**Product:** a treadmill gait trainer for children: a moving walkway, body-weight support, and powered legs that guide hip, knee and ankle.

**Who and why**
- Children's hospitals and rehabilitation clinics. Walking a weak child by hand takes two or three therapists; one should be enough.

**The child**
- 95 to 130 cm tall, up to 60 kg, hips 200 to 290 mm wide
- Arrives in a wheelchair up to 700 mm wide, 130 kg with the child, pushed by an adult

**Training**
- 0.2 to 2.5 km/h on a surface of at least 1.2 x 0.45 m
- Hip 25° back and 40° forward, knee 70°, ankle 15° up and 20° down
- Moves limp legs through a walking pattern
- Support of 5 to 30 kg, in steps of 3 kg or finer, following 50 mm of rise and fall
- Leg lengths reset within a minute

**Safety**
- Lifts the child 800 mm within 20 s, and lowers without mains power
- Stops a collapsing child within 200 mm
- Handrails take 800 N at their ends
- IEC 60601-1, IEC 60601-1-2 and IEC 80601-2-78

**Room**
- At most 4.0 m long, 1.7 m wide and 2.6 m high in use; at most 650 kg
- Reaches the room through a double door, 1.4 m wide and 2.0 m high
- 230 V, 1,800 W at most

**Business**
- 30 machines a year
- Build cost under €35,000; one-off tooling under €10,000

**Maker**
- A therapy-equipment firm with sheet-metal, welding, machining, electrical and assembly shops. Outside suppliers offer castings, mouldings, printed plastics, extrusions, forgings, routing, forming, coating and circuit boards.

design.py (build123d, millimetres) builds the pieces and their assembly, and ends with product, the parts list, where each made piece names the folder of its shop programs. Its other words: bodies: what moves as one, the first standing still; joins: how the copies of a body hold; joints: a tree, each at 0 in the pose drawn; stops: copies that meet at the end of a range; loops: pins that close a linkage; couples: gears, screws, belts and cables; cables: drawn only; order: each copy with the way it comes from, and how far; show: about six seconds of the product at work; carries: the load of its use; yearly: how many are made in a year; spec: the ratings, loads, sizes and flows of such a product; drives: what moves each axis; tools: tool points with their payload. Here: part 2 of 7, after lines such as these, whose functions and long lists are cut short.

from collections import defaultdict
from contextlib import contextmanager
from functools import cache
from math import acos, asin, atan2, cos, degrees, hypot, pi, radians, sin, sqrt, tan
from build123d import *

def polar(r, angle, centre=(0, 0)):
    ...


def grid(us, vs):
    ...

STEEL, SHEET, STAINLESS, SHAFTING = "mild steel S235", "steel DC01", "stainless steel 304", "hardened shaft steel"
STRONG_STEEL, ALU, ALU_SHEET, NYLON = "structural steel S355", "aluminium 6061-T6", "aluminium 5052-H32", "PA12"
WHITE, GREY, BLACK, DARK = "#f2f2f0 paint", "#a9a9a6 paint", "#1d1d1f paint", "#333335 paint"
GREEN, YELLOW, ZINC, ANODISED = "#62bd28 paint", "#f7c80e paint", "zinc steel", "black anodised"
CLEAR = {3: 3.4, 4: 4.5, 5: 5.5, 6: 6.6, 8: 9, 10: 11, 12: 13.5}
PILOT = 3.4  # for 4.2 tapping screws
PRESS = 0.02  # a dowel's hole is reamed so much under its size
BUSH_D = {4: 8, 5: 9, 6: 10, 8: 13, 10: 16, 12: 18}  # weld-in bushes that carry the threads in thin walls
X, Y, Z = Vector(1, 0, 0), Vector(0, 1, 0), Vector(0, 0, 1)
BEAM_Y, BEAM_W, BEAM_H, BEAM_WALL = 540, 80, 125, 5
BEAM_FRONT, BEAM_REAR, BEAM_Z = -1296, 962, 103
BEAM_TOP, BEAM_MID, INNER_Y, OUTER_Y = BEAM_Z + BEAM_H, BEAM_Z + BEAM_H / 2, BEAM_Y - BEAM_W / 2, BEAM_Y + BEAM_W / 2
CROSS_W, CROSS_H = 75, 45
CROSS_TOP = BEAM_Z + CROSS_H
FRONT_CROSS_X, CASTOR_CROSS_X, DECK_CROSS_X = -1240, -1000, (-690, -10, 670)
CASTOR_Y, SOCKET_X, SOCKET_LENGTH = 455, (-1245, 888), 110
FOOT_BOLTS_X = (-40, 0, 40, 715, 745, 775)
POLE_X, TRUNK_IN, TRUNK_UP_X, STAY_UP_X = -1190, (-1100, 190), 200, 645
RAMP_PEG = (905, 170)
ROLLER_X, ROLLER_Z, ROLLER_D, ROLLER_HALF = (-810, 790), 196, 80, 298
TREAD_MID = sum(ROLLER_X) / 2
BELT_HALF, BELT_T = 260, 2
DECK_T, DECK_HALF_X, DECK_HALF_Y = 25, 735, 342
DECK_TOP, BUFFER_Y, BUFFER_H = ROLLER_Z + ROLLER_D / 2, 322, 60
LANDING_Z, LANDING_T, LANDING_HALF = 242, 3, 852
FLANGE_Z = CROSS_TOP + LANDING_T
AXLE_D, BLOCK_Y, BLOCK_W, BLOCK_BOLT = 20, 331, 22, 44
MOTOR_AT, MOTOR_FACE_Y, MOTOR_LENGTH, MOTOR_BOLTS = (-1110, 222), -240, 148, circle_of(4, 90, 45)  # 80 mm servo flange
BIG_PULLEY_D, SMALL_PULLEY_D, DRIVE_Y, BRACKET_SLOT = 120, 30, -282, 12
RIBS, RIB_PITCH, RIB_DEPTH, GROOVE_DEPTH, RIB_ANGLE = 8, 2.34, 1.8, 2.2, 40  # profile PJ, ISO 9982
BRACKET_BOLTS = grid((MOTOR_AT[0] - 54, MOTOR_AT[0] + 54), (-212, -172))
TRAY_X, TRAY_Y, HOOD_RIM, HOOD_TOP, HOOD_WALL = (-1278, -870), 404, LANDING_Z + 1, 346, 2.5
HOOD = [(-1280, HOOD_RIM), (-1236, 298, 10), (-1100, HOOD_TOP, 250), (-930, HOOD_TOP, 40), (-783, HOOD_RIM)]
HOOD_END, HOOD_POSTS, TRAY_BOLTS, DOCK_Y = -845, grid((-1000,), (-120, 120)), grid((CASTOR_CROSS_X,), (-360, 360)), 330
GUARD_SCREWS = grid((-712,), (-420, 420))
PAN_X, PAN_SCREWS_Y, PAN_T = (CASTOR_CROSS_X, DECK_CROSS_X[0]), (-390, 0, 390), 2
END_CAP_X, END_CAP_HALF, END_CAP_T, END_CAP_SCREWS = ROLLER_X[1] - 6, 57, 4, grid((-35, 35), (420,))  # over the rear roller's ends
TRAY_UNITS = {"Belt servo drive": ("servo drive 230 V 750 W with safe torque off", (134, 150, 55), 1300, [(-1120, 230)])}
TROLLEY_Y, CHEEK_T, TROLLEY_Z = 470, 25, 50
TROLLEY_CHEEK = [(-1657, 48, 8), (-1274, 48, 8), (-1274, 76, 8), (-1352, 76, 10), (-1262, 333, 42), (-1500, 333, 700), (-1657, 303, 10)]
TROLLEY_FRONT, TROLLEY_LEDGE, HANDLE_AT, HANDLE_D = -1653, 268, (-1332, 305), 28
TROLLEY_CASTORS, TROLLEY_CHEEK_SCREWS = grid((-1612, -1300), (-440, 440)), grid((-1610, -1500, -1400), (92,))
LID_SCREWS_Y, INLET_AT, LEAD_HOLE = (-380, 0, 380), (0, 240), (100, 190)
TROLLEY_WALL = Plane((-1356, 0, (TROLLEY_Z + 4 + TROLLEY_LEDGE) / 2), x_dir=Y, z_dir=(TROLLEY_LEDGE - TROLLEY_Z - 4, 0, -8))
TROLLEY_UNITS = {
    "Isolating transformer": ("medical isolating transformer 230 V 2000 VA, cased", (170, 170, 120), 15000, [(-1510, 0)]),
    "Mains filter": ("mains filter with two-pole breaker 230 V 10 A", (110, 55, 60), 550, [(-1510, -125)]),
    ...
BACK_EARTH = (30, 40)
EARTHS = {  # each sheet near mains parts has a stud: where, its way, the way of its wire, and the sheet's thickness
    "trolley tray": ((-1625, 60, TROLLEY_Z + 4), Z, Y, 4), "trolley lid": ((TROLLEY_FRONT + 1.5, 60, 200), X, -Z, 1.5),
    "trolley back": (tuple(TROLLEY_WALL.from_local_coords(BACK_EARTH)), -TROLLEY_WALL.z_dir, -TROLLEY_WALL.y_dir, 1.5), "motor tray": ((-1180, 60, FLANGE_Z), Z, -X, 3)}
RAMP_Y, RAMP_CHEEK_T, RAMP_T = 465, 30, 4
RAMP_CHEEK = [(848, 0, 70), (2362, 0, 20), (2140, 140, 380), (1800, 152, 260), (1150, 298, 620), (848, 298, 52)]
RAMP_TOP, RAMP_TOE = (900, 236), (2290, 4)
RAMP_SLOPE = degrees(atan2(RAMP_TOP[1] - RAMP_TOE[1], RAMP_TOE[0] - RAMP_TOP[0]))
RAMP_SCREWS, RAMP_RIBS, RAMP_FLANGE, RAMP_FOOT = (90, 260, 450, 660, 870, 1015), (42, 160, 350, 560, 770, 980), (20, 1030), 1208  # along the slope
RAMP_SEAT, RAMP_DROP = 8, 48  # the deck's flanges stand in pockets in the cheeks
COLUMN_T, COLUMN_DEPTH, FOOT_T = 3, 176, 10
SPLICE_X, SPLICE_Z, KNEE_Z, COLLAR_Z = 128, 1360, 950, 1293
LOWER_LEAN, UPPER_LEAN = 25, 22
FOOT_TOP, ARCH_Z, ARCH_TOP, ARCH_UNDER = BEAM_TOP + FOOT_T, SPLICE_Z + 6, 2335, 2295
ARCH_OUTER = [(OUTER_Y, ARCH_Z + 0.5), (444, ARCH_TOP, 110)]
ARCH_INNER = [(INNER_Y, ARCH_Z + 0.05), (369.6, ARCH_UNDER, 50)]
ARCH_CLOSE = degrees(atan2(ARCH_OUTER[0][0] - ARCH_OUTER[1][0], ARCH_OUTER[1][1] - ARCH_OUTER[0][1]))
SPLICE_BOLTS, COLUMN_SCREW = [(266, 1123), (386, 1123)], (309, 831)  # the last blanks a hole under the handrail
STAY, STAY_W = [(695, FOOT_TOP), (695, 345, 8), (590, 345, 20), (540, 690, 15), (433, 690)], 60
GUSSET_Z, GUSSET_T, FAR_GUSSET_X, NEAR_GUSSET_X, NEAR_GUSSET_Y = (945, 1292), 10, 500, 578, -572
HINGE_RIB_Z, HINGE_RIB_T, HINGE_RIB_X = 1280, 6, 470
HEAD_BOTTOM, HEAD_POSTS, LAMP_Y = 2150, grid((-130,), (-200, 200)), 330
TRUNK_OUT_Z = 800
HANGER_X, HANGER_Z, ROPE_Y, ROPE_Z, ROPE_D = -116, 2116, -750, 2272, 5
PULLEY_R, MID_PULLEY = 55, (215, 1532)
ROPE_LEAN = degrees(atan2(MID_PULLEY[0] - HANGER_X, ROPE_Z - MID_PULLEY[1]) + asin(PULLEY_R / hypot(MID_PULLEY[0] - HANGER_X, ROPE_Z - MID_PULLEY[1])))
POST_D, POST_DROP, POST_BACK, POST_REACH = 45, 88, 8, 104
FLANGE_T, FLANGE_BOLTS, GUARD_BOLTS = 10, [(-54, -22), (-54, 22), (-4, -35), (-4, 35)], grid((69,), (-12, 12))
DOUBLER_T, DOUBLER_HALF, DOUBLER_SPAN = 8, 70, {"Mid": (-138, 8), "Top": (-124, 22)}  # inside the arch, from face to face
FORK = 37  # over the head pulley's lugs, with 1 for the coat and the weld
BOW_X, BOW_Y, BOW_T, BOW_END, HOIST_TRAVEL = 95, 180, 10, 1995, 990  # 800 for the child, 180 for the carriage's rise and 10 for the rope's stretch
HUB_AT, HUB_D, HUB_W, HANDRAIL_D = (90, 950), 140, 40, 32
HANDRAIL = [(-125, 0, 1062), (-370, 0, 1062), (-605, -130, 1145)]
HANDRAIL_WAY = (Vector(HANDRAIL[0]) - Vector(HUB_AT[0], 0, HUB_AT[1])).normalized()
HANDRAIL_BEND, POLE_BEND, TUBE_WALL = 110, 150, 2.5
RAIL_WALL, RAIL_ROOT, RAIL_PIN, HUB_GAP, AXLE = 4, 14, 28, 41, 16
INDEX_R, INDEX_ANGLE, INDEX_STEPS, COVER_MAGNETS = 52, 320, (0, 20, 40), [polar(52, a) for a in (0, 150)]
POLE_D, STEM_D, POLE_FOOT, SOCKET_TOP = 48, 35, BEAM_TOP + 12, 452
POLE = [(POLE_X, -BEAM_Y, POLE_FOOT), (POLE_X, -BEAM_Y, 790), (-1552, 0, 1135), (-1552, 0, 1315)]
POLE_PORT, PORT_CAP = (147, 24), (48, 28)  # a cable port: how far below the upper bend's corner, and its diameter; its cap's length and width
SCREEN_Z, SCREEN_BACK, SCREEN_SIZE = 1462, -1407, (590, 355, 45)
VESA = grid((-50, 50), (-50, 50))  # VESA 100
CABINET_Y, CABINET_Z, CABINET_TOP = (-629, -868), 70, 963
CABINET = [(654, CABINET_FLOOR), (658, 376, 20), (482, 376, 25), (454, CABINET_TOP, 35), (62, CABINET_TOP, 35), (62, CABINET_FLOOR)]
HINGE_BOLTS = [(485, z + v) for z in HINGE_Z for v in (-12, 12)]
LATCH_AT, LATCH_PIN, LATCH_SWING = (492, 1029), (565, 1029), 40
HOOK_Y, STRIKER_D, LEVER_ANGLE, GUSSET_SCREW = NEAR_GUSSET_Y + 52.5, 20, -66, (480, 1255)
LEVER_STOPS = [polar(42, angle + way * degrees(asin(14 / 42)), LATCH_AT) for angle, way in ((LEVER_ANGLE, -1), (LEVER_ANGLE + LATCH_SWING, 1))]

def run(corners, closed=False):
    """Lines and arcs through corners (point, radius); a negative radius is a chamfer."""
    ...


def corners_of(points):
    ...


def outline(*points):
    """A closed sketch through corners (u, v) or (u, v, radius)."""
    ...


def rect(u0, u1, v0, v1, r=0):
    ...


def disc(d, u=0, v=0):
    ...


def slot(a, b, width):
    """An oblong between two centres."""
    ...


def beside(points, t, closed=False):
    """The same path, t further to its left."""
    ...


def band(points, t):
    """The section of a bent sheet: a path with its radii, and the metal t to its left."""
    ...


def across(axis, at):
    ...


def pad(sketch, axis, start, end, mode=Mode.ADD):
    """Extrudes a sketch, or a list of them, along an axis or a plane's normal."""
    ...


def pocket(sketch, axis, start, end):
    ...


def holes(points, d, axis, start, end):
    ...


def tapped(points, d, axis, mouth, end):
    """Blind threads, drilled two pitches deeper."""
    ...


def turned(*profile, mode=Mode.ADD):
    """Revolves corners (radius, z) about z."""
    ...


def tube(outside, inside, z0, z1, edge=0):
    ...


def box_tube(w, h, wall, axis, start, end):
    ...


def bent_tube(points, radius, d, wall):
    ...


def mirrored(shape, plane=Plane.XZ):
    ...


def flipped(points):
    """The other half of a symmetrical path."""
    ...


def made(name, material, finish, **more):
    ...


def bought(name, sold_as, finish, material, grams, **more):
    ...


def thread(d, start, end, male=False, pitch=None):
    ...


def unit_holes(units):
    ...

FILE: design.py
@made("Deck", "plywood", BLACK)  # phenolic-faced board
def make_deck():
    screws = [(x - TREAD_MID, y) for x, y in grid(DECK_CROSS_X, (-BUFFER_Y, BUFFER_Y))]
    with BuildPart() as part:
        pad(rect(-DECK_HALF_X, DECK_HALF_X, -DECK_HALF_Y, DECK_HALF_Y, 10), "z", -DECK_T, 0)
        with Locations(*screws):
            CounterSinkHole(CLEAR[8] / 2, 9, counter_sink_angle=90)
    return part.part


@made("Roller tube", STEEL, ZINC)
def make_roller_tube():
    with BuildPart() as part:
        tube(ROLLER_D, ROLLER_D - 8, -ROLLER_HALF, ROLLER_HALF)
    return part.part


@made("Roller plug", STEEL, ZINC)
def make_roller_plug():
    with BuildPart() as part:
        turned((20.5, -18), (ROLLER_D / 2 - 4.05, -18, -1), (ROLLER_D / 2 - 4.05, 0), (23.49, 0, -0.5), (23.49, -14), (20.5, -14))
    return part.part


def vees(radius, middle, depth):
    """The corners (radius, z) of a ribbed belt's profile, from a cylinder inward."""
    rim, root = (v * tan(radians(RIB_ANGLE / 2)) + 0.2 for v in (GROOVE_DEPTH, GROOVE_DEPTH - depth))
    spots = [middle + RIB_PITCH * (k - (RIBS - 1) / 2) for k in range(RIBS)]
    return [p for z in spots for p in ((radius, z - rim), (radius - depth, z - root), (radius - depth, z + root), (radius, z + rim))]


@made("Roller pulley", STEEL, ZINC)
def make_roller_pulley():
    bore, rim = ROLLER_D / 2 + 0.05, BIG_PULLEY_D / 2
    with BuildPart() as part:
        turned((bore, 0, -0.5), (rim, 0, -0.5), *vees(rim, 12, GROOVE_DEPTH), (rim, 24, -0.5), (bore, 24, -0.5))
    return part.part


@made("Roller axle", SHAFTING, "steel")
def make_roller_axle():
    with BuildPart() as part:
        pad(disc(AXLE_D), "y", -BLOCK_Y - BLOCK_W / 2, BLOCK_Y + BLOCK_W / 2)
        holes(grid((-BLOCK_Y, BLOCK_Y), (0,)), 8, "x", -AXLE_D, AXLE_D)
    return part.part


@made("Axle spacer", ALU, "aluminium")
def make_axle_spacer():
    with BuildPart() as part:
        tube(26, AXLE_D + 0.2, 0, BLOCK_Y - BLOCK_W / 2 - ROLLER_HALF, 0.3)
    return part.part


@made("Axle block", ALU, "aluminium")
def make_axle_block():
    """The axle slides in its slot as the bolt tensions and tracks the belt."""
    floor = FLANGE_Z - ROLLER_Z
    with BuildPart() as part:
        pad(outline((-52, floor), (52, floor), (52, floor + 12), (32, floor + 12, 5), (32, 22, 5), (-32, 22, 5), (-32, floor + 12, 5), (-52, floor + 12)), "y", -BLOCK_W / 2, BLOCK_W / 2)
        pocket(slot((-8, 0), (8, 0), AXLE_D + 0.1), "y", -BLOCK_W, BLOCK_W)
        holes(grid((-BLOCK_BOLT, BLOCK_BOLT), (0,)), CLEAR[6], "z", floor, floor + 12)
        holes([(0, 0)], CLEAR[8], "x", 0, 32)
    return part.part


@bought("Running belt", "treadmill running belt 520 x 3450 x 2, PVC on polyester, endless", "black rubber", "PVC", 4200, flexible=True)
def make_running_belt():
    ends = [(x, ROLLER_Z) for x in ROLLER_X]
    with BuildPart() as part:
        pad(slot(*ends, ROLLER_D + 2 * BELT_T), "y", -BELT_HALF, BELT_HALF)
        pocket(slot(*ends, ROLLER_D), "y", -BELT_HALF, BELT_HALF)
    return part.part


def round_two(a, ra, b, rb):
    """The outline round two circles."""
    way, lean = degrees(atan2(b[1] - a[1], b[0] - a[0])), degrees(acos((ra - rb) / hypot(b[0] - a[0], b[1] - a[1])))
    first, second = [polar(ra, way + t, a) for t in (lean, 180, -lean)], [polar(rb, way + t, b) for t in (-lean, 0, lean)]
    return Face(Wire([Edge.make_three_point_arc(*first), Edge.make_line(first[2], second[0]), Edge.make_three_point_arc(*second), Edge.make_line(second[2], first[0])]))


@bought("Drive belt", "ribbed belt 8 PJ 838", "black rubber", "rubber", 60, flexible=True)
def make_drive_belt():
    """Drawn under tension, 0.8% longer than it is sold."""
    path = (across("y", DRIVE_Y) * round_two(MOTOR_AT, SMALL_PULLEY_D / 2, (ROLLER_X[0], ROLLER_Z), BIG_PULLEY_D / 2)).outer_wire()
    start, half = path @ 0, RIBS * RIB_PITCH / 2
    section = Plane(start, x_dir=start - Vector(MOTOR_AT[0], DRIVE_Y, MOTOR_AT[1]), z_dir=path % 0) * outline((1.8, half), (1.8, -half), (0, -half), *vees(0, 0, RIB_DEPTH), (0, half))
    with BuildPart() as part:
        sweep(section, path)
    return part.part


BELT_MOTOR = "servo motor 80 mm flange, 230 V 750 W, 2.4 N m, 3000 rpm, encoder, power-off brake 3 N m"


@bought("Belt motor case", BELT_MOTOR, BLACK, "aluminium", 3300, threads=[thread(6, (u, v, 0), (u, v, -10)) for u, v in MOTOR_BOLTS])
def make_belt_motor_case():
    with BuildPart() as part:
        pad(rect(-40, 40, -40, 40, -8), "z", -MOTOR_LENGTH, 0)
        pad(rect(-32, 32, -32, 32, 10), "z", -MOTOR_LENGTH - 28, -MOTOR_LENGTH)
        pad(rect(-12, 12, 32, 52, 2), "z", -MOTOR_LENGTH - 22, 8 - MOTOR_LENGTH)
        pad(disc(69.96), "z", 0, 3)
        holes([(0, 0)], 19.1, "z", -60, 3)
        holes(MOTOR_BOLTS, 6, "z", -10, 0)
    return part.part


@bought("Belt motor shaft", BELT_MOTOR, "steel", "steel", 210)
def make_belt_motor_shaft():
    with BuildPart() as part:
        pad(disc(19), "z", -60, 40)
        pocket(rect(-10, 10, 8.5, 10), "z", 8, 40)
    return part.part


@made("Flywheel", STEEL, ZINC)
def make_flywheel():  # with the motor's pulley
    rim = SMALL_PULLEY_D / 2
    with BuildPart() as part:
        turned((9.51, 10, -0.5), (17, 10, -0.5), (17, 28), (rim, 28), *vees(rim, MOTOR_FACE_Y - DRIVE_Y, GROOVE_DEPTH), (rim, 56), (55, 56, -1), (55, 72, -1), (9.51, 72, -0.5))
        holes([(0, 19)], 6, "y", 0, 17)
    return part.part


@made("Motor bracket", STEEL, BLACK)
def make_motor_bracket():
    x, z = MOTOR_AT
    with BuildPart() as part:
        pad(band([(MOTOR_FACE_Y - 5, z + 52), (MOTOR_FACE_Y - 5, FLANGE_Z, 10), (-155, FLANGE_Z)], 5), "x", x - 75, x + 75)
        holes([MOTOR_AT], 70.2, "y", MOTOR_FACE_Y - 5, MOTOR_FACE_Y)
        holes([(x + u, z + v) for u, v in MOTOR_BOLTS], CLEAR[6], "y", MOTOR_FACE_Y - 5, MOTOR_FACE_Y)
        pocket([slot((u - BRACKET_SLOT, v), (u + BRACKET_SLOT, v), CLEAR[6]) for u, v in BRACKET_BOLTS], "z", FLANGE_Z, FLANGE_Z + 5)
    return part.part


@made("Motor tray", STEEL, BLACK)
def make_motor_tray():
    rim = HOOD_RIM - 0.5
    with BuildPart() as part:
        pad(band([(-TRAY_Y, rim), (-TRAY_Y, CROSS_TOP, 6), (TRAY_Y, CROSS_TOP, 6), (TRAY_Y, rim)], 3), "x", TRAY_X[0] + 9, TRAY_X[1])
        pad(band([(TRAY_X[0], rim), (TRAY_X[0], CROSS_TOP, 6), (TRAY_X[0] + 20, CROSS_TOP)], 3), "y", 9 - TRAY_Y, TRAY_Y - 9)
        for spots, d in ((TRAY_BOLTS + grid((FRONT_CROSS_X,), (-DOCK_Y, DOCK_Y)), CLEAR[8]), (BRACKET_BOLTS, BUSH_D[6]), (unit_holes(TRAY_UNITS), BUSH_D[4]), ([EARTHS["motor tray"][0][:2]], 4)):
            holes(spots, d, "z", CROSS_TOP, FLANGE_Z)
        pocket(rect(TRAY_X[1] - 50, TRAY_X[1] + 9, DRIVE_Y - 16, DRIVE_Y + 16, 4), "z", CROSS_TOP, FLANGE_Z)  # the drive belt's lower run
        holes([TRUNK_IN], 30, "y", -TRAY_Y, TRAY_Y)
        holes([LEAD_HOLE], 40, "x", TRAY_X[0], TRAY_X[0] + 3)
    return part.part


@made("Hood post", STEEL, BLACK)
def make_hood_post():
    high = HOOD_TOP - HOOD_WALL - FLANGE_Z
    with BuildPart() as part:
        pad(disc(14), "z", 0, high)
        tapped([(0, 0)], 6, "z", high, high - 12)
    return part.part


@cache
def hood_form(wall, beyond=0):
    """The hood's outside, or with a wall its inside; it may run on beyond the rim."""
    front = [(-TRAY_Y, HOOD_RIM), (8 - TRAY_Y, HOOD_TOP + 30), (TRAY_Y - 8, HOOD_TOP + 30), (TRAY_Y, HOOD_RIM)]
    lower = lambda path: [(path[0][0] - (path[1][0] - path[0][0]) * 0.3, path[0][1] - (path[1][1] - path[0][1]) * 0.3), *path[1:-1],
                          (path[-1][0] - (path[-2][0] - path[-1][0]) * 0.2, path[-1][1] - (path[-2][1] - path[-1][1]) * 0.2)]
    with BuildPart() as part:
        pad(outline(*beside(lower(HOOD), -wall)), "y", -TRAY_Y - 9, TRAY_Y + 9)
        pad(outline(*beside(lower(front), -wall)), "x", -1320, -740, Mode.INTERSECT)
        fillet([e for e in part.edges() if abs(e.center().Y) > 300 and e.center().Z > HOOD_RIM], 8 - wall)
        split(bisect_by=Plane.XY.offset(HOOD_RIM - beyond), keep=Keep.TOP)
    return part.part


@made("Motor hood", "ABS", "#2a2a2c plastic")
def make_motor_hood():
    with BuildPart() as part:
        add(hood_form(0))
        add(hood_form(HOOD_WALL), mode=Mode.SUBTRACT)
        split(bisect_by=Plane.YZ.offset(HOOD_END), keep=Keep.BOTTOM)
        holes(HOOD_POSTS, 8.5, "z", HOOD_TOP - 9, HOOD_TOP)
    return part.part


@made("Toe guard", SHEET, GREY)
def make_toe_guard():
    with BuildPart() as part:
        pad(band([(-835, 292), (-730, LANDING_Z, 6), (-695, LANDING_Z)], 2), "y", 4 - INNER_Y, INNER_Y - 4)
        holes(GUARD_SCREWS, CLEAR[5], "z", LANDING_Z, LANDING_Z + 2)
    return part.part


@made("Belly pan", ALU_SHEET, BLACK)
def make_belly_pan():
    """Closes the base under the drive belt and the front roller, from beam to beam; its front corners clear the castors."""
    front, rear = PAN_X[0] - 15, PAN_X[1] + 15
    half = [(front, CASTOR_Y - 45, 5), (PAN_X[0] + CROSS_W / 2 + 20, CASTOR_Y - 45, 10), (PAN_X[0] + CROSS_W / 2 + 20, INNER_Y, 5), (rear, INNER_Y, 5)]
    with BuildPart() as part:
        pad(outline(*[(x, -y, r) for x, y, r in half], *reversed(half)), "z", BEAM_Z - PAN_T, BEAM_Z)
        holes(grid(PAN_X, PAN_SCREWS_Y), CLEAR[5], "z", BEAM_Z - PAN_T, BEAM_Z)
    return part.part


@made("Roller end cap", STRONG_STEEL, GREY)
def make_roller_end_cap():
    """Closes the floor between deck, landing and ramp, and laps over the belt's edge where that runs onto the rear roller. It bears a wheelchair's wheel."""
    half, top, edge = END_CAP_HALF, LANDING_Z + END_CAP_T, BELT_HALF + 2
    with BuildPart() as part:
        pad(band([(half, top - 32), (half, top, 12), (-half, top, 12), (-half, top - 32)], END_CAP_T), "y", edge, 345)
        pad([rect(12 - half, half - 12, edge + 20, END_CAP_SCREWS[0][1] + 12, 8), rect(26 - half, half - 26, edge - 12, edge + 30, 10)], "z", LANDING_Z, top)
        holes(END_CAP_SCREWS, CLEAR[5], "z", LANDING_Z, top)
    return part.part


# ======== Front trolley: mains parts, supplies and computer


@made("Trolley tray", STEEL, BLACK)
def make_trolley_tray():
    front, top = TROLLEY_FRONT + 1.5, TROLLEY_Z + 4
    with BuildPart() as part:
        pad(band([(front, 110), (front, TROLLEY_Z, 8), (FRONT_CROSS_X + 18, TROLLEY_Z)], 4), "y", 12 - TROLLEY_Y, TROLLEY_Y - 12)
        pad(band([(-TROLLEY_Y, 110), (-TROLLEY_Y, TROLLEY_Z, 8), (TROLLEY_Y, TROLLEY_Z, 8), (TROLLEY_Y, 110)], 4), "x", -1635, -1375)
        holes(TROLLEY_CASTORS, CLEAR[8], "z", TROLLEY_Z, top)
        holes(grid((FRONT_CROSS_X,), (-DOCK_Y, DOCK_Y)), CLEAR[8], "z", TROLLEY_Z, top)
        holes(unit_holes(TROLLEY_UNITS) + grid((-1340,), LID_SCREWS_Y) + [EARTHS["trolley tray"][0][:2]], 4, "z", TROLLEY_Z, top)
        holes(grid(LID_SCREWS_Y, (92,)), 4, "x", front, front + 4)
        holes(TROLLEY_CHEEK_SCREWS, 4.5, "y", -TROLLEY_Y, TROLLEY_Y)
    return part.part


@made("Trolley back", SHEET, BLACK)
def make_trolley_back():
    floor = TROLLEY_Z + 4
    with BuildPart() as part:
        pad(band([(-1386, TROLLEY_LEDGE), (-1352, TROLLEY_LEDGE, 3), (-1360, floor, 3), (-1328, floor)][::-1], -1.5), "y", 13 - TROLLEY_Y, TROLLEY_Y - 13)
        holes(grid((-1340,), LID_SCREWS_Y), CLEAR[4], "z", floor, floor + 2)
        holes(grid((-1372,), LID_SCREWS_Y), PILOT, "z", TROLLEY_LEDGE - 2, TROLLEY_LEDGE + 2)
        holes([(LEAD_HOLE[0], LEAD_HOLE[1] - TROLLEY_WALL.origin.Z)], 40, TROLLEY_WALL, -4, 4)
        holes([BACK_EARTH], 4, TROLLEY_WALL, -4, 4)
        pocket([slot((y, -50), (y, 60), 6) for y in (*range(-400, -180, 24), *range(184, 404, 24))], TROLLEY_WALL, -4, 4)  # vents
    return part.part


@made("Trolley lid", SHEET, "#3a3a3c paint")
def make_trolley_lid():
    with BuildPart() as part:
        pad(band([(TROLLEY_FRONT, 58), (TROLLEY_FRONT, 299, 6), (-1500, 329, 700), (-1390, 329, 4), (-1390, TROLLEY_LEDGE + 3, 1.5), (-1358, TROLLEY_LEDGE + 3)], -1.5), "y", 0.5 - TROLLEY_Y, TROLLEY_Y - 0.5)
        holes(grid(LID_SCREWS_Y, (92,)), CLEAR[4], "x", TROLLEY_FRONT, TROLLEY_FRONT + 2)
        holes(grid((-1372,), LID_SCREWS_Y), 4.5, "z", TROLLEY_LEDGE, TROLLEY_LEDGE + 4)
        holes([EARTHS["trolley lid"][0][1:]], 4, "x", TROLLEY_FRONT, TROLLEY_FRONT + 2)
        pocket(rect(INLET_AT[0] - 24, INLET_AT[0] + 24, INLET_AT[1] - 14, INLET_AT[1] + 14, 1), "x", TROLLEY_FRONT, TROLLEY_FRONT + 2)  # IEC C14 inlet
    return part.part


@made("Right trolley cheek", "HDPE", "#1d1d1f plastic")
def make_right_trolley_cheek():
    with BuildPart() as part:
        pad(outline(*TROLLEY_CHEEK), "y", 0, CHEEK_T)
        fillet([e for f in part.faces().filter_by(Plane.XZ) for e in f.edges()], 5)
        holes(TROLLEY_CHEEK_SCREWS, PILOT, "y", 0, 18)
        holes([HANDLE_AT], HANDLE_D + 0.2, "y", 0, 12)
    return part.part


@made("Left trolley cheek", "HDPE", "#1d1d1f plastic")
def make_left_trolley_cheek():
    return mirrored(make_right_trolley_cheek())


@made("Trolley handle", STAINLESS, "stainless steel")
def make_trolley_handle():
    with BuildPart() as part:
        tube(HANDLE_D, HANDLE_D - 3, -TROLLEY_Y - 12, TROLLEY_Y + 12)
    return part.part


@bought("Mains inlet", "IEC appliance inlet with switch and fuse, C14, 230 V 10 A, snap-in, 1.5 mm", "black plastic", "PA6", 35)
def make_mains_inlet():
    with BuildPart() as part:
        pad(rect(-28, 28, -17, 17, 2), "z", 0, 3)
        pad(rect(-23.9, 23.9, -13.9, 13.9, 1), "z", -26, 0)
        pad(outline((-24.4, -1.5), (24.4, -1.5), (23.9, -7), (-23.9, -7)), "y", -4, 4)
        pocket(rect(-21, 3, -8, 8, -3), "z", -14, 3)
        pad(rect(9, 21, -9, 9, 1), "z", 3, 6)
    return part.part


# ======== Ramp
RAMP_PLANE = Plane((RAMP_TOP[0], 0, RAMP_TOP[1]), x_dir=(cos(radians(RAMP_SLOPE)), 0, -sin(radians(RAMP_SLOPE))), z_dir=(sin(radians(RAMP_SLOPE)), 0, cos(radians(RAMP_SLOPE))))
RAMP_RUN = hypot(RAMP_TOE[0] - RAMP_TOP[0], RAMP_TOE[1] - RAMP_TOP[1])
RAMP_SCREW_SPOTS = [(p.X, p.Z) for p in (RAMP_PLANE.from_local_coords((s, 0, -30)) for s in RAMP_SCREWS)]


@made("Right ramp cheek", "HDPE", "#56b02a plastic")
def make_right_ramp_cheek():
    x, z = RAMP_PEG
    with BuildPart() as part:
        pad(outline(*RAMP_CHEEK), "y", 0, RAMP_CHEEK_T)
        fillet([e for f in part.faces().filter_by(Plane.XZ) for e in f.edges()], 8)
        seat = [RAMP_PLANE.from_local_coords((s, 0, v)) for s, v in ((RAMP_FLANGE[0] - 7, 0.5), (RAMP_FLANGE[0] - 7, -RAMP_DROP), (RAMP_FLANGE[1] + 7, -RAMP_DROP), (RAMP_FLANGE[1] + 7, 0.5))]
        pocket(outline(*[(p.X, p.Z, 6.5) for p in seat]), "y", 0, RAMP_SEAT)
        holes(RAMP_SCREW_SPOTS, PILOT, "y", RAMP_SEAT, 26)
        pocket(outline((830, z - 20), (x + 9, z - 20, 8), (x + 9, z + 8, 8), (x - 9, z + 8, 8), (x - 9, z - 2), (830, z - 2)), "y", RAMP_CHEEK_T - 7, RAMP_CHEEK_T)  # hooks over the peg
    return part.part


@made("Left ramp cheek", "HDPE", "#56b02a plastic")
def make_left_ramp_cheek():
    return mirrored(make_right_ramp_cheek())


@made("Ramp deck", ALU_SHEET, DARK)
def make_ramp_deck():
    """Its top lies on z = 0, and x runs down the slope."""
    lip, tongue = (polar(length, 180 + RAMP_SLOPE) for length in (58, 82))
    half = RAMP_Y + RAMP_SEAT
    with BuildPart() as part:
        pad(band([(RAMP_RUN, 0), (0, 0, 10), lip], RAMP_T), "y", 12 - RAMP_Y, RAMP_Y - 12)
        pad(band([lip, tongue], RAMP_T), "y", -BELT_HALF, BELT_HALF)  # between the end caps, it closes the gap at the rear roller to under 4
        pad(band([(half, -RAMP_DROP), (half, 0, 9), (-half, 0, 9), (-half, -RAMP_DROP)], RAMP_T), "x", *RAMP_FLANGE)
        holes(grid(RAMP_SCREWS, (-30,)), 4.5, "y", -half, half)
    return part.part


@made("Ramp rib", ALU, DARK)
def make_ramp_rib():
    with BuildPart() as part:
        box_tube(40, 40, 3, "y", 1.5 - RAMP_Y, RAMP_Y - 1.5)
    return part.part


@made("Ramp foot", ALU, DARK)
def make_ramp_foot():
    """Hangs under 2 off the floor, and bears the deck near its toe, where a full rib has no room."""
    with BuildPart() as part:
        box_tube(30, 30, 3, "y", 1.5 - RAMP_Y, RAMP_Y - 1.5)
    return part.part


@made("Ramp tread", "rubber", "#3c3c3e rubber")
def make_ramp_tread():
    with BuildPart() as part:
        pad(rect(12, RAMP_RUN - 8, 20 - RAMP_Y, RAMP_Y - 20, 15), "z", 0, 2)
    return part.part


# ======== Columns


def lower_front(z):
    return SPLICE_X + (SPLICE_Z - z) * tan(radians(LOWER_LEAN))


def upper_front(z):
    return SPLICE_X - (z - SPLICE_Z) * tan(radians(UPPER_LEAN))


def column_front(z0, z1):
    return [(68, z0), (68, 320, 8), (lower_front(KNEE_Z), KNEE_Z, 150), (lower_front(z1), z1)]


def lower_rear(z):
    return 312 + (z - BEAM_TOP) * (lower_front(KNEE_Z) + COLUMN_DEPTH - 312) / (KNEE_Z - BEAM_TOP)


def column_rear(z0, z1):
    return [(lower_rear(z0), z0), (lower_rear(KNEE_Z), KNEE_Z, 250), (lower_front(z1) + COLUMN_DEPTH, z1)]


def column_outline():
    return outline(*column_rear(BEAM_TOP + 2, SPLICE_Z), *reversed(column_front(BEAM_TOP + 2, SPLICE_Z)))


COLUMN_IN = BEAM_W / 2 - COLUMN_T


@made("Column side", STEEL, WHITE)
def make_column_side():
    with BuildPart() as part:
        pad(column_outline(), "y", -COLUMN_T / 2, COLUMN_T / 2)
        holes(SPLICE_BOLTS, CLEAR[8], "y", -COLUMN_T, COLUMN_T)
        holes([COLUMN_SCREW], 5, "y", -COLUMN_T, COLUMN_T)
    return part.part


@made("Column front", STEEL, WHITE)
def make_column_front():
    with BuildPart() as part:
        pad(band(column_front(FOOT_TOP, SPLICE_Z - 2), -COLUMN_T), "y", -COLUMN_IN, COLUMN_IN)
    return part.part


TRUNK_OUT = Plane((lower_rear(TRUNK_OUT_Z), 0, TRUNK_OUT_Z), z_dir=(KNEE_Z - BEAM_TOP, 0, lower_rear(BEAM_TOP) - lower_rear(KNEE_Z)))


@made("Column rear", STEEL, WHITE)
def make_column_rear():
    with BuildPart() as part:
        pad(band(column_rear(FOOT_TOP, SPLICE_Z - 1), COLUMN_T), "y", -COLUMN_IN, COLUMN_IN)
        holes([(0, 0)], 36, TRUNK_OUT, -6, 6)
    return part.part


@made("Column foot", STEEL, WHITE)
def make_column_foot():
    with BuildPart() as part:
        pad(rect(FOOT_BOLTS_X[0] - 22, FOOT_BOLTS_X[-1] + 22, -COLUMN_IN, COLUMN_IN, 5), "z", BEAM_TOP, FOOT_TOP)
        holes(grid(FOOT_BOLTS_X, (0,)), CLEAR[12], "z", BEAM_TOP, FOOT_TOP)
        holes(grid((TRUNK_UP_X, STAY_UP_X), (0,)), 36, "z", BEAM_TOP, FOOT_TOP)
    return part.part


@made("Stay side", STEEL, WHITE)
def make_stay_side():
    with BuildPart() as part:
        pad(outline((lower_rear(FOOT_TOP), FOOT_TOP), *STAY[:-1], (lower_rear(STAY[-1][1]), STAY[-1][1])), "y", -COLUMN_T / 2, COLUMN_T / 2)
    return part.part


@made("Stay back", STEEL, WHITE)
def make_stay_back():
    half = STAY_W / 2 - COLUMN_T
    with BuildPart() as part:
        pad(band([*STAY[:-1], (lower_rear(STAY[-1][1]), STAY[-1][1])], COLUMN_T), "y", -half, half)
        holes([(STAY_UP_X, 0)], 20, "z", 340, 346)
        holes(grid((STAY_UP_X - 26, STAY_UP_X + 26), (0,)), BUSH_D[4], "z", 340, 346)
    return part.part


@bought("Socket box", "socket box with three M12 sockets for pendant, harness sensor and service, 24 V", WHITE, "aluminium", 260)
def make_socket_box():
    with BuildPart() as part:
        pad(rect(-37, 37, -30, 30, 5), "z", 0, 55)
        pad([disc(14, u, v) for u, v in ((-24, -17), (0, 14), (24, -17))], "z", 55, 70)
        holes([(0, 0)], 24, "z", 0, 40)
        holes(grid((-26, 26), (0,)), CLEAR[4], "z", 0, 2)
        holes(grid((-26, 26), (0,)), 9, "z", 2, 55)
    return part.part


@made("Splice collar", NYLON, WHITE)
def make_splice_collar():
    with BuildPart() as part:
        for extra, mode in ((4, Mode.ADD), (0.15, Mode.SUBTRACT)):
            loft([Plane.XY.offset(z) * rect(lower_front(z) - 1.1 * extra, lower_front(z) + COLUMN_DEPTH + 1.1 * extra, -BEAM_W / 2 - extra, BEAM_W / 2 + extra, extra * (extra > 1))
                  for z in (COLLAR_Z, SPLICE_Z)], ruled=True, mode=mode)
    return part.part


def gusset(rear):
    with BuildPart() as part:
        pad(outline((lower_front(GUSSET_Z[1]) + 20, GUSSET_Z[1]), (400, GUSSET_Z[0]), (rear, GUSSET_Z[0], 6), (rear, GUSSET_Z[1], 36)), "y", 0, GUSSET_T)
        pocket(column_outline(), "y", 0, GUSSET_T)
    return part.part


@made("Hinge gusset", STEEL, YELLOW)
def make_hinge_gusset():
    with BuildPart() as part:
        add(gusset(FAR_GUSSET_X))
        holes(HINGE_BOLTS, CLEAR[8], "y", 0, GUSSET_T)
    return part.part


@made("Hinge rib", STEEL, YELLOW)
def make_hinge_rib():
    """Ties the top of the hinge gusset to the whole width of the column; its clipped corner clears the gusset's weld."""
    wall, face = lower_front(HINGE_RIB_Z) + COLUMN_DEPTH, INNER_Y + GUSSET_T
    with BuildPart() as part:
        pad(outline((wall, face, -6), (HINGE_RIB_X, face), (HINGE_RIB_X, face + 8, 3), (wall + 10, OUTER_Y, 3), (wall, OUTER_Y)), "z", 0, HINGE_RIB_T)
    return part.part


@made("Latch gusset", STEEL, YELLOW)
def make_latch_gusset():
    with BuildPart() as part:
        add(gusset(NEAR_GUSSET_X))
        holes([LATCH_AT], 12.5, "y", 0, GUSSET_T)
        holes(LEVER_STOPS, 8, "y", 0, GUSSET_T)
        holes([GUSSET_SCREW], 6, "y", 0, GUSSET_T)
    return part.part


# ======== Arch: two rolled skins between two faces
FACE_WAY = Vector(cos(radians(UPPER_LEAN)), 0, sin(radians(UPPER_LEAN)))
ARCH_PLANE = Plane((SPLICE_X, 0, SPLICE_Z), x_dir=Y, z_dir=FACE_WAY)  # the front face; its v runs up the lean
FACE_DEPTH = COLUMN_DEPTH * cos(radians(UPPER_LEAN))
ROPE_DOWN = Vector(sin(radians(ROPE_LEAN)), 0, -cos(radians(ROPE_LEAN)))
TOP_PULLEY = Plane(Vector(HANGER_X, ROPE_Y + PULLEY_R, ROPE_Z) + ROPE_DOWN * PULLEY_R, x_dir=Y, z_dir=ROPE_DOWN.cross(-Y))
TOP_POST = TOP_PULLEY.origin + ROPE_DOWN * POST_DROP - TOP_PULLEY.z_dir * POST_BACK + Y * (POST_REACH + 6)
MID_POST = Vector(MID_PULLEY[0], ROPE_Y + 12, MID_PULLEY[1])
SKIN_WAY = Vector(0, -cos(radians(ARCH_CLOSE)), sin(radians(ARCH_CLOSE)))  # out of the left leg of the arch


def up_face(z, depth=0):
    """How far up the front face, or a plane behind it, the height z lies."""
    return (z - SPLICE_Z - depth * sin(radians(UPPER_LEAN))) / cos(radians(UPPER_LEAN))


def flange_plane(post):
    """On the left leg's skin, where a post's axis leaves the flange's outer face."""
    y = -OUTER_Y + (post.Z - ARCH_OUTER[0][1]) * tan(radians(ARCH_CLOSE)) - FLANGE_T / cos(radians(ARCH_CLOSE))
    return Plane((post.X, y, post.Z), x_dir=X, z_dir=SKIN_WAY).location * Rot(0, 0, UPPER_LEAN)


def skin(half, t):
    """A strip rolled to the arch; its edges follow the lean and stand square to the sheet."""
    path = [*half, *flipped(half)]
    margin = (COLUMN_T + 0.65) / cos(radians(UPPER_LEAN))
    stations = []
    for edge in run(corners_of(beside(path, t / 2))):
        steps = 10 if edge.geom_type == GeomType.CIRCLE else 1
        stations += [(edge @ (k / steps), edge % (k / steps)) for k in range(bool(stations), steps + 1)]
    for k, way in ((0, -1), (-1, 1)):
        stations[k] = (stations[k][0] + stations[k][1] * way, stations[k][1])
    sections = [Plane((0, p.X, p.Y), x_dir=X, z_dir=(0, way.X, way.Y)) * rect(upper_front(p.Y) + margin, upper_front(p.Y) + COLUMN_DEPTH - margin, -4, 4) for p, way in stations]
    with BuildPart() as part:
        pad(band(path, t), "x", -300, 340)
        loft(sections, ruled=True, mode=Mode.INTERSECT)
    return part.part


def rope_hole(half):
    """A plane on the near corner of a skin, at the height of the rope."""
    arc = run(corners_of(flipped([*half, *flipped(half)])))[3]
    rise = (ROPE_Z - arc.arc_center.Y) / arc.radius
    return Plane((HANGER_X, arc.arc_center.X - arc.radius * sqrt(1 - rise ** 2), ROPE_Z), z_dir=(0, -sqrt(1 - rise ** 2), rise))


@made("Outer skin", STEEL, WHITE)
def make_outer_skin():
    with BuildPart() as part:
        add(skin(ARCH_OUTER, COLUMN_T))
        holes([(0, 0)], 24, rope_hole(ARCH_OUTER), -8, 4)
        for post in (MID_POST, TOP_POST):
            holes(FLANGE_BOLTS, CLEAR[8], Plane(flange_plane(post)), -FLANGE_T - COLUMN_T - 1, 1 - FLANGE_T)
    return part.part


def doubler(name):
    """Welded inside the outer skin, it carries the threads for a post's flange and spreads the post's moment to the arch's faces."""
    with BuildPart() as part:
        pad(rect(*DOUBLER_SPAN[name], -DOUBLER_HALF, DOUBLER_HALF, 6), "z", -DOUBLER_T, 0)
        holes(FLANGE_BOLTS, 8, "z", -DOUBLER_T, 0)
    return part.part


@made("Mid doubler", STEEL, WHITE)
def make_mid_doubler():
    return doubler("Mid")


@made("Top doubler", STEEL, WHITE)
def make_top_doubler():
    return doubler("Top")

@made("Inner skin", STEEL, WHITE)
def make_inner_skin():
    with BuildPart() as part:
        add(skin(ARCH_INNER, -COLUMN_T))
        holes([(0, 0)], 22, rope_hole(ARCH_INNER), -4, 8)
        holes([(-160, 100)], 20, "z", ARCH_UNDER - 1, ARCH_UNDER + 4)  # leads of the load pin and the lamp
    return part.part


@made("Arch face", STEEL, WHITE)
def make_arch_face():
    foot = up_face(ARCH_Z + 1.1)
    outer, inner = ([(y0 - 0.25, foot), (y1 - 0.25, up_face(z1 - drop), r)] for ((y0, _), (y1, z1, r)), drop in ((ARCH_OUTER, 0), (ARCH_INNER, 1.2)))
    with BuildPart() as part:
        pad(outline(*outer, *flipped(outer), *flipped(inner)[::-1], *inner[::-1]), "z", 0, COLUMN_T)
    return part.part


@made("Splice plate", STEEL, WHITE)
def make_splice_plate():
    with BuildPart() as part:
        pad(rect(SPLICE_X - 6, SPLICE_X + COLUMN_DEPTH + 3, -BEAM_W / 2 - 4, BEAM_W / 2 + 4, 4), "z", SPLICE_Z, ARCH_Z)
        holes([(SPLICE_X + COLUMN_DEPTH / 2, 0)], 36, "z", SPLICE_Z, ARCH_Z)
    return part.part


@made("Splice tongue", STEEL, WHITE)
def make_splice_tongue():
    low = SPLICE_BOLTS[0][1] - 35
    with BuildPart() as part:
        pad(outline((lower_front(SPLICE_Z) + 4, SPLICE_Z), (lower_front(low) + 4, low, 12), (lower_front(low) + COLUMN_DEPTH - 4, low, 12), (lower_front(SPLICE_Z) + COLUMN_DEPTH - 4, SPLICE_Z)), "y", -4, 4)
        holes(SPLICE_BOLTS, 8, "y", -4, 4)
    return part.part


@made("Head pulley lug", STEEL, WHITE)
def make_head_pulley_lug():
    with BuildPart() as part:
        pad(outline((-40, ARCH_UNDER - ROPE_Z + PULLEY_R), (-20, -22, 18), (20, -22, 18), (40, ARCH_UNDER - ROPE_Z + PULLEY_R)), "x", -3, 3)
        holes([(0, 0)], 12.2, "x", -3, 3)
    return part.part


@made("Head post", STEEL, WHITE)
def make_head_post():
    with BuildPart() as part:
        pad(disc(14), "z", 0, ARCH_UNDER - HEAD_BOTTOM - 1.5)
        tapped([(0, 0)], 6, "z", 0, 12)
    return part.part


@made("Head cover", ALU_SHEET, GREEN)
def make_head_cover():
    t, front, rear, waist = 1.5, 5, FACE_DEPTH - 5, HEAD_BOTTOM + 45
    spot = lambda z, depth: (upper_front(z) + depth / cos(radians(UPPER_LEAN)), z)
    (y0, z0), (y1, z1, r) = ARCH_INNER
    half = lambda z: y0 + (y1 - y0) * (z - z0) / (z1 - z0) - 1.5
    with BuildPart() as part:
        pad(band([spot(waist, front), (*spot(HEAD_BOTTOM, front), 22), (*spot(HEAD_BOTTOM, rear), 14), spot(waist, rear)], t), "y", -half(waist), half(waist))
        for depth, way in ((front, 1), (rear, -1)):
            side = [(half(waist), up_face(waist, depth)), (half(z1), up_face(z1 - 2, depth), r + 3)]
            pad(outline(*side, *flipped(side)), ARCH_PLANE, depth, depth + way * t)
        holes([(HANGER_X, 0)], 16, "z", HEAD_BOTTOM, HEAD_BOTTOM + t)
        holes(HEAD_POSTS, CLEAR[6], "z", HEAD_BOTTOM, HEAD_BOTTOM + t)
        holes([(LAMP_Y, up_face(waist, front))], 16.2, ARCH_PLANE, front, front + t)
    return part.part


@bought("Signal lamp", "snap-in signal lamp 16 mm, red LED 24 V", "#d8281e plastic", "PC", 14)
def make_signal_lamp():
    with BuildPart() as part:
        turned((0, -30), (8, -30), (8, -6), (8.5, -1.5), (8, -1.5), (8, 0), (11, 0), (11, 6, 4), (0, 6))
    return part.part


# ======== Rope gear


@made("Rope pulley", ALU, "aluminium")
def make_rope_pulley():
    rim, root = PULLEY_R + 5, PULLEY_R - ROPE_D / 2
    with BuildPart() as part:
        turned((14.5, -9, -0.5), (rim, -9, -1), (rim, -3), (root, -3, 3), (root, 3, 3), (rim, 3), (rim, 9, -1), (15.99, 9, -0.5), (15.99, -5), (14.5, -5))
    return part.part


@made("Pulley spacer", ALU, "aluminium")
def make_pulley_spacer():
    with BuildPart() as part:
        tube(17, 12.2, 0, 7, 0.3)
    return part.part


@made("Rope guard", NYLON, GREY)
def make_rope_guard():
    with BuildPart() as part:
        for z in (-12, 7):
            pad(rect(-70, 70, -70, 70, 36), "z", z, z + 5)
        pocket(rect(-63, 63, -63, 63, 30), "z", -12, 12)
        pad([rect(63, 75, -19, 19, 3), rect(-70, -63, -10, 10)], "z", -12, 12)
        holes(GUARD_BOLTS, PILOT, "z", -4, 12)
    return part.part


@made("Mid cheek", STEEL, GREEN)
def make_mid_cheek():
    with BuildPart() as part:
        pad(rect(-28, 78, -28, 28, 20), "z", 12, 18)
        holes([(0, 0)], 12.2, "z", 12, 18)
        holes(GUARD_BOLTS, 4.5, "z", 12, 18)
    return part.part


@made("Top cheek", STEEL, GREEN)
def make_top_cheek():
    down = TOP_PULLEY.to_local_coords(TOP_PULLEY.origin + ROPE_DOWN).Y
    near, far = down * (POST_DROP - 24), down * (POST_DROP + 24)
    with BuildPart() as part:
        pad(outline((-30, -28 * down, 20), (84, -28 * down, 12), (84, near), (84, far), (50, far, 20), (-30, 20 * down, 25)), "z", 12, 18)
        pad(band([(POST_REACH + 6, -POST_BACK - 26), (POST_REACH + 6, 18, 14), (80, 18)], 6), "y", near, far)
        holes([(0, 0)], 12.2, "z", 12, 18)
        holes(GUARD_BOLTS, 4.5, "z", 12, 18)
        holes([(down * POST_DROP, -POST_BACK)], CLEAR[10], "x", POST_REACH, POST_REACH + 6)
    return part.part


@made("Post flange", STRONG_STEEL, ZINC)
def make_post_flange():
    half = [(-67, 32, 14), (6, 49, 15), (28, 16, 24)]
    with BuildPart() as part:
        pad(outline(*[(u, -v, r) for u, v, r in half], *reversed(half)), "z", -FLANGE_T, 0)
        holes(FLANGE_BOLTS, CLEAR[8], "z", -FLANGE_T, 0)
    return part.part


def post(end):
    """Its free end lies on y = 0; its foot is mitred to the leaning skin."""
    length = Plane(flange_plane(end)).origin.Y - end.Y
    with BuildPart() as part:
        pad(disc(POST_D), "y", 0, length + 10)
        split(bisect_by=Plane((0, length, 0), z_dir=SKIN_WAY), keep=Keep.TOP)
        tapped([(0, 0)], 10, "y", 0, 22)
    return part.part


@made("Mid post", STEEL, ZINC)
def make_mid_post():
    return post(MID_POST)


@made("Top post", STEEL, ZINC)
def make_top_post():
    return post(TOP_POST)


@bought("Load pin", "load pin 12 x 37, M10, 5 kN, strain gauge bridge", "stainless steel", "stainless steel 304", 60, threads=[thread(10, (0, 0, -FORK), (0, 0, -FORK - 12), male=True)])
def make_load_pin():
    with BuildPart() as part:
        turned((0, -FORK - 12), (5, -FORK - 12, -0.6), (5, -FORK), (5.99, -FORK), (5.99, 0), (11, 0), (11, 14, -1), (0, 14))
    return part.part


@made("Hanger spine", STEEL, GREY)
def make_hanger_spine():
    with BuildPart() as part:
        pad(rect(-BOW_X - 18, BOW_X + 18, -20, 20, 8), "z", -10, 0)
        holes([(0, 0)], 10, "z", -10, 0)
        holes(grid((-BOW_X, BOW_X), (-10, 10)), 6, "z", -10, 0)
    return part.part


@made("Hanger bow", STRONG_STEEL, GREEN)
def make_hanger_bow():  # its thickness is that for the rated load
    drop = BOW_END - HANGER_Z
    half = [(BOW_Y, drop), (BOW_Y, drop + 45, 32), (105, -10, 50)]
    with BuildPart() as part:
        pad(band([*half, *flipped(half)], BOW_T), "x", -15, 15)
        holes(grid((0,), (-10, 10)), CLEAR[6], "z", -10 - BOW_T, -10)
        holes([(0, drop + 12)], 6, "y", -BOW_Y, BOW_Y)
    return part.part


@bought("Rope socket", "rope end socket for 5 mm rope with swivel, M10 stud", DARK, "steel", 320, threads=[thread(10, (0, 0, 0), (0, 0, 12), male=True)])
def make_rope_socket():
    with BuildPart() as part:
        pad(rect(-19, 19, -19, 19, 5), "z", -44, 0)
        pad(disc(10), "z", 0, 12)
        holes([(0, 0)], ROPE_D + 0.4, "z", -30, 12)
    return part.part


HARNESS_STRAP = "harness strap, 20 mm webbing with eyelet and steel loop"


@bought("Strap", HARNESS_STRAP, "#3f7d28 plastic", "PA6", 8)
def make_strap():
    with BuildPart() as part:
        pad(rect(-9, 9, -40, 10, 3), "y", 0, 3)
        pad(disc(11, 1.5, -40), "x", -8, 8)
        holes([(1.5, -40)], 4.2, "x", -9, 9)
        holes([(0, 0)], CLEAR[6], "y", 0, 3)
    return part.part


@bought("Strap loop", HARNESS_STRAP, "stainless steel", "stainless steel 304", 18)
def make_strap_loop():
    path = Wire([Plane.XZ.offset(-1.5) * e for e in run(corners_of([(13, -40, 4), (-13, -40, 4), (-13, -112, 8), (13, -112, 8)]), closed=True)])
    with BuildPart() as part:
        sweep(Plane(path @ 0, z_dir=path % 0) * disc(4), path)
    return part.part


# ======== Handrails


@made("Handrail plate", STEEL, WHITE)
def make_handrail_plate():
    x, z = HUB_AT
    with BuildPart() as part:
        pad(outline((x, z - 50), (x + 56, z - 50), (x + 56, z - 75, 4), (x + 230, z - 75), (x + 230, z + 73), (x + 56, z + 73, 4), (x + 56, z + 50), (x, z + 50)), "y", -3, 3)
        pad(disc(HUB_D, x, z), "y", -3, 3)
        pocket(column_outline(), "y", -3, 3)
        holes([HUB_AT], CLEAR[8], "y", -3, 3)
        holes([polar(INDEX_R, INDEX_ANGLE, HUB_AT)], 10.2, "y", -3, 3)
    return part.part


@made("Handrail hub", ALU, "#22361a paint")
def make_handrail_hub():
    """Its axis is z; the handrail enters along x. The index pin sets the rail to one of three heights."""
    turn = degrees(atan2(HANDRAIL_WAY.Z, HANDRAIL_WAY.X))
    with BuildPart() as part:
        tube(HUB_D, AXLE + 0.1, -HUB_W / 2, HUB_W / 2, 1)
        holes([polar(INDEX_R, INDEX_ANGLE - turn - a) for a in INDEX_STEPS], 10.2, "z", -HUB_W, HUB_W)
        holes([(0, 0)], HANDRAIL_D + 0.1, "x", RAIL_ROOT, HUB_D)
        holes([(RAIL_PIN, 0)], 8 - PRESS, "z", -HUB_W, HUB_W)
    return part.part


@made("Handrail axle", STEEL, ZINC)
def make_handrail_axle():
    with BuildPart() as part:
        pad(disc(AXLE), "z", -HUB_GAP / 2, HUB_GAP / 2)
        for s in (-1, 1):
            tapped([(0, 0)], 8, "z", s * HUB_GAP / 2, s * (HUB_GAP / 2 - 12))
    return part.part


@bought("Index pin", "headed pin ISO2341 A 10 x 55, zinc-plated", ZINC, "steel", 42)
def make_index_pin():
    with BuildPart() as part:
        turned((0, -55), (5, -55, -1), (5, 0), (9, 0), (9, 4, -1), (0, 4))
    return part.part


@made("Outer holder cover", NYLON, GREEN)
def make_outer_holder_cover():
    with BuildPart() as part:
        pad(outline((-76, -76, 76), (40, -76, 30), (62, -52, 25), (150, -52, 8), (150, 52, 8), (62, 52, 25), (40, 76, 30), (-76, 76, 76)), "z", 0, 8)
        fillet(part.faces().sort_by(Axis.Z)[-1].edges(), 3)
        holes([polar(INDEX_R, INDEX_ANGLE)], 20, "z", 0, 4.5)
        holes(COVER_MAGNETS, 10.2, "z", 0, 3)
        pocket([disc(18), rect(66, 102, -42, 42, 4), rect(106, 142, -42, 42, 4)], "z", 0, 5.5)
    return part.part


@made("Inner holder cover", NYLON, GREEN)
def make_inner_holder_cover():
    return mirrored(make_outer_holder_cover())


HANDRAIL_PATH = [tuple(Vector(HUB_AT[0], 0, HUB_AT[1]) + HANDRAIL_WAY * RAIL_ROOT), *HANDRAIL]


@made("Right handrail", STRONG_STEEL, "chrome")
def make_right_handrail():
    """1000 N on its tip gives 295 MPa at the hub."""
    pin = Vector(HUB_AT[0], 0, HUB_AT[1]) + HANDRAIL_WAY * RAIL_PIN
    with BuildPart() as part:
        bent_tube(HANDRAIL_PATH, HANDRAIL_BEND, HANDRAIL_D, RAIL_WALL)
        holes([(pin.X, pin.Z)], 8.1, "y", -HANDRAIL_D, HANDRAIL_D)
    return part.part


@made("Left handrail", STRONG_STEEL, "chrome")
def make_left_handrail():
    return mirrored(make_right_handrail())


@bought("Handrail plug", "ribbed rubber plug for 32 x 4 tube", "#77777a rubber", "rubber", 6)
def make_handrail_plug():
    with BuildPart() as part:
        turned((8.5, -14), (11, -14), (12.5, -10), (11.9, -10), (12.5, -5), (11.9, -5), (11.9, 0), (16, 0), (16, 3, 2), (0, 3), (0, 0), (8.5, 0))
    return part.part


# ======== Screen


@made("Pole base", STEEL, WHITE)
def make_pole_base():
    with BuildPart() as part:
        pad(rect(-62, 62, -36, 36, 6), "z", 0, POLE_FOOT - BEAM_TOP)
        holes([(0, 0)], 32, "z", 0, POLE_FOOT - BEAM_TOP)
    return part.part


@made("Pole socket", STEEL, WHITE)
def make_pole_socket():
    with BuildPart() as part:
        tube(POLE_D + 9, POLE_D + 1, 0, SOCKET_TOP - POLE_FOOT)
    return part.part


@made("Pole collar", ALU, WHITE)
def make_pole_collar():
    with BuildPart() as part:
        turned((POLE_D / 2 + 4.55, -19, -0.5), (36, -19, -2), (36, 21, -2), (POLE_D / 2 + 0.2, 21, -0.5), (POLE_D / 2 + 0.2, 0), (POLE_D / 2 + 4.55, 0))
        holes([(0, 10)], 8, "x", 0, 36)
    return part.part


POLE_DOWN = (Vector(POLE[1]) - Vector(POLE[2])).normalized()
PORT_PLANE = Plane(Vector(POLE[2]) + POLE_DOWN * POLE_PORT[0], x_dir=POLE_DOWN, z_dir=POLE_DOWN.cross(Z))


@made("Screen pole", STEEL, WHITE)
def make_screen_pole():
    with BuildPart() as part:
        bent_tube(POLE, POLE_BEND, POLE_D, TUBE_WALL)
        holes([(0, 0)], POLE_PORT[1], PORT_PLANE, 0, POLE_D)
    return part.part


@made("Port cap", NYLON, BLACK)
def make_port_cap():
    """A saddle on the pole, with a spigot in its cable port."""
    length, width = PORT_CAP
    with BuildPart() as part:
        pad(slot(((width - length) / 2, 0), ((length - width) / 2, 0), width), "z", 0, POLE_D)
        pocket(disc(POLE_D + 0.1), "x", -length, length)
        pad(disc(POLE_PORT[1] - 0.4), "z", POLE_D / 2 - 5, POLE_D)
        pad(disc(POLE_D + 4), "x", -length, length, Mode.INTERSECT)
    return part.part


@made("Stem collar", ALU, WHITE)
def make_stem_collar():
    with BuildPart() as part:
        turned((POLE_D / 2 + 0.05, -20, -0.5), (31, -20, -2), (31, 20, -2), (STEM_D / 2 + 0.1, 20, -0.5), (STEM_D / 2 + 0.1, 0), (POLE_D / 2 + 0.05, 0))
        holes([(0, 10)], 8, "x", 0, 31)
    return part.part


@bought("Clamping lever", "adjustable clamping lever M8 x 16, lever 45 mm, zinc", WHITE, "zinc", 55, threads=[thread(8, (0, 0, 0), (0, 0, 16), male=True)])
def make_clamping_lever():
    with BuildPart() as part:
        turned((0, 0), (4, 0, -0.5), (4, 16), (7, 16), (9, 24), (9, 40, 3), (0, 40))
        pad(outline((0, 28), (0, 39), (46, 48, 3), (46, 40, 3)), "y", -5, 5)
    return part.part


SCREEN_HEAD = "pole-top screen head with friction swivel and tilt, 35 mm stem, VESA 100"


@bought("Screen head", SCREEN_HEAD, WHITE, "aluminium", 900)
def make_screen_head():
    with BuildPart() as part:
        tube(STEM_D, 29, -210, -20)
        pad(disc(52), "y", -30, 30)
        holes([(0, 0)], 42, "y", -30, -8)
        holes([(0, 0)], 26, "z", -30, 10)
        pad(rect(20, 45, -14, 14), "z", -18, 18)
        pad(disc(48, 58, 0), "z", -38, 34)
        pad(disc(36, 88, 0), "z", -12, 36)
    return part.part


@bought("Screen tilt plate", SCREEN_HEAD, DARK, "steel", 350)
def make_screen_tilt_plate():
    back = SCREEN_BACK - POLE[-1][0]
    with BuildPart() as part:
        pad(rect(84, 112, -20, 20, 6), "z", -38, -12)
        pad(rect(106, 112, -12, 12), "z", -12, 28)
        pad(disc(18), "x", 112, back - 12)
        pad(rect(-30, 30, -30, 30, 10), "x", back - 12, back - 3)
        pad(rect(-60, 60, -60, 60, 8), "x", back - 3, back)
        holes(VESA, CLEAR[4], "x", back - 3, back)
    return part.part


@bought("Screen", "24 inch monitor 24 V 30 W, VESA 100", "#38383a plastic", "ABS", 4200, threads=[thread(4, (0, u, v), (10, u, v)) for u, v in VESA])
def make_screen():
    wide, high, deep = SCREEN_SIZE
    with BuildPart() as part:
        pad(rect(-wide / 2, wide / 2, -high / 2, high / 2, 6), "x", 14, deep)
        pad(rect(12 - wide / 2, wide / 2 - 12, 6 - high / 2, high / 2 - 6, 6), "x", 0, 14)
        pocket(rect(22 - wide / 2, wide / 2 - 22, 26 - high / 2, high / 2 - 22), "x", deep - 2, deep)
        pocket(rect(0, 220, -high / 2, -75), "x", 0, 12)  # the bay of its spare sockets
        pad([disc(7, 28, y) for y in (-250, 0, 250)], "z", -high / 2 - 8, high / 2 + 8)
        holes(VESA, 4, "x", 0, 10)
    return part.part


# ======== Cabinet
CABINET_BACK_Y, BEZEL_Y = CABINET_Y[0] - 4, CABINET_Y[1] - 2
BEZEL = beside([(*CABINET[0][:1], CABINET_Z), *CABINET[1:-1], (*CABINET[-1][:1], CABINET_Z)], -2.3)
UNIT_WALL = Plane((0, CABINET_BACK_Y, 0), x_dir=X, z_dir=-Y)
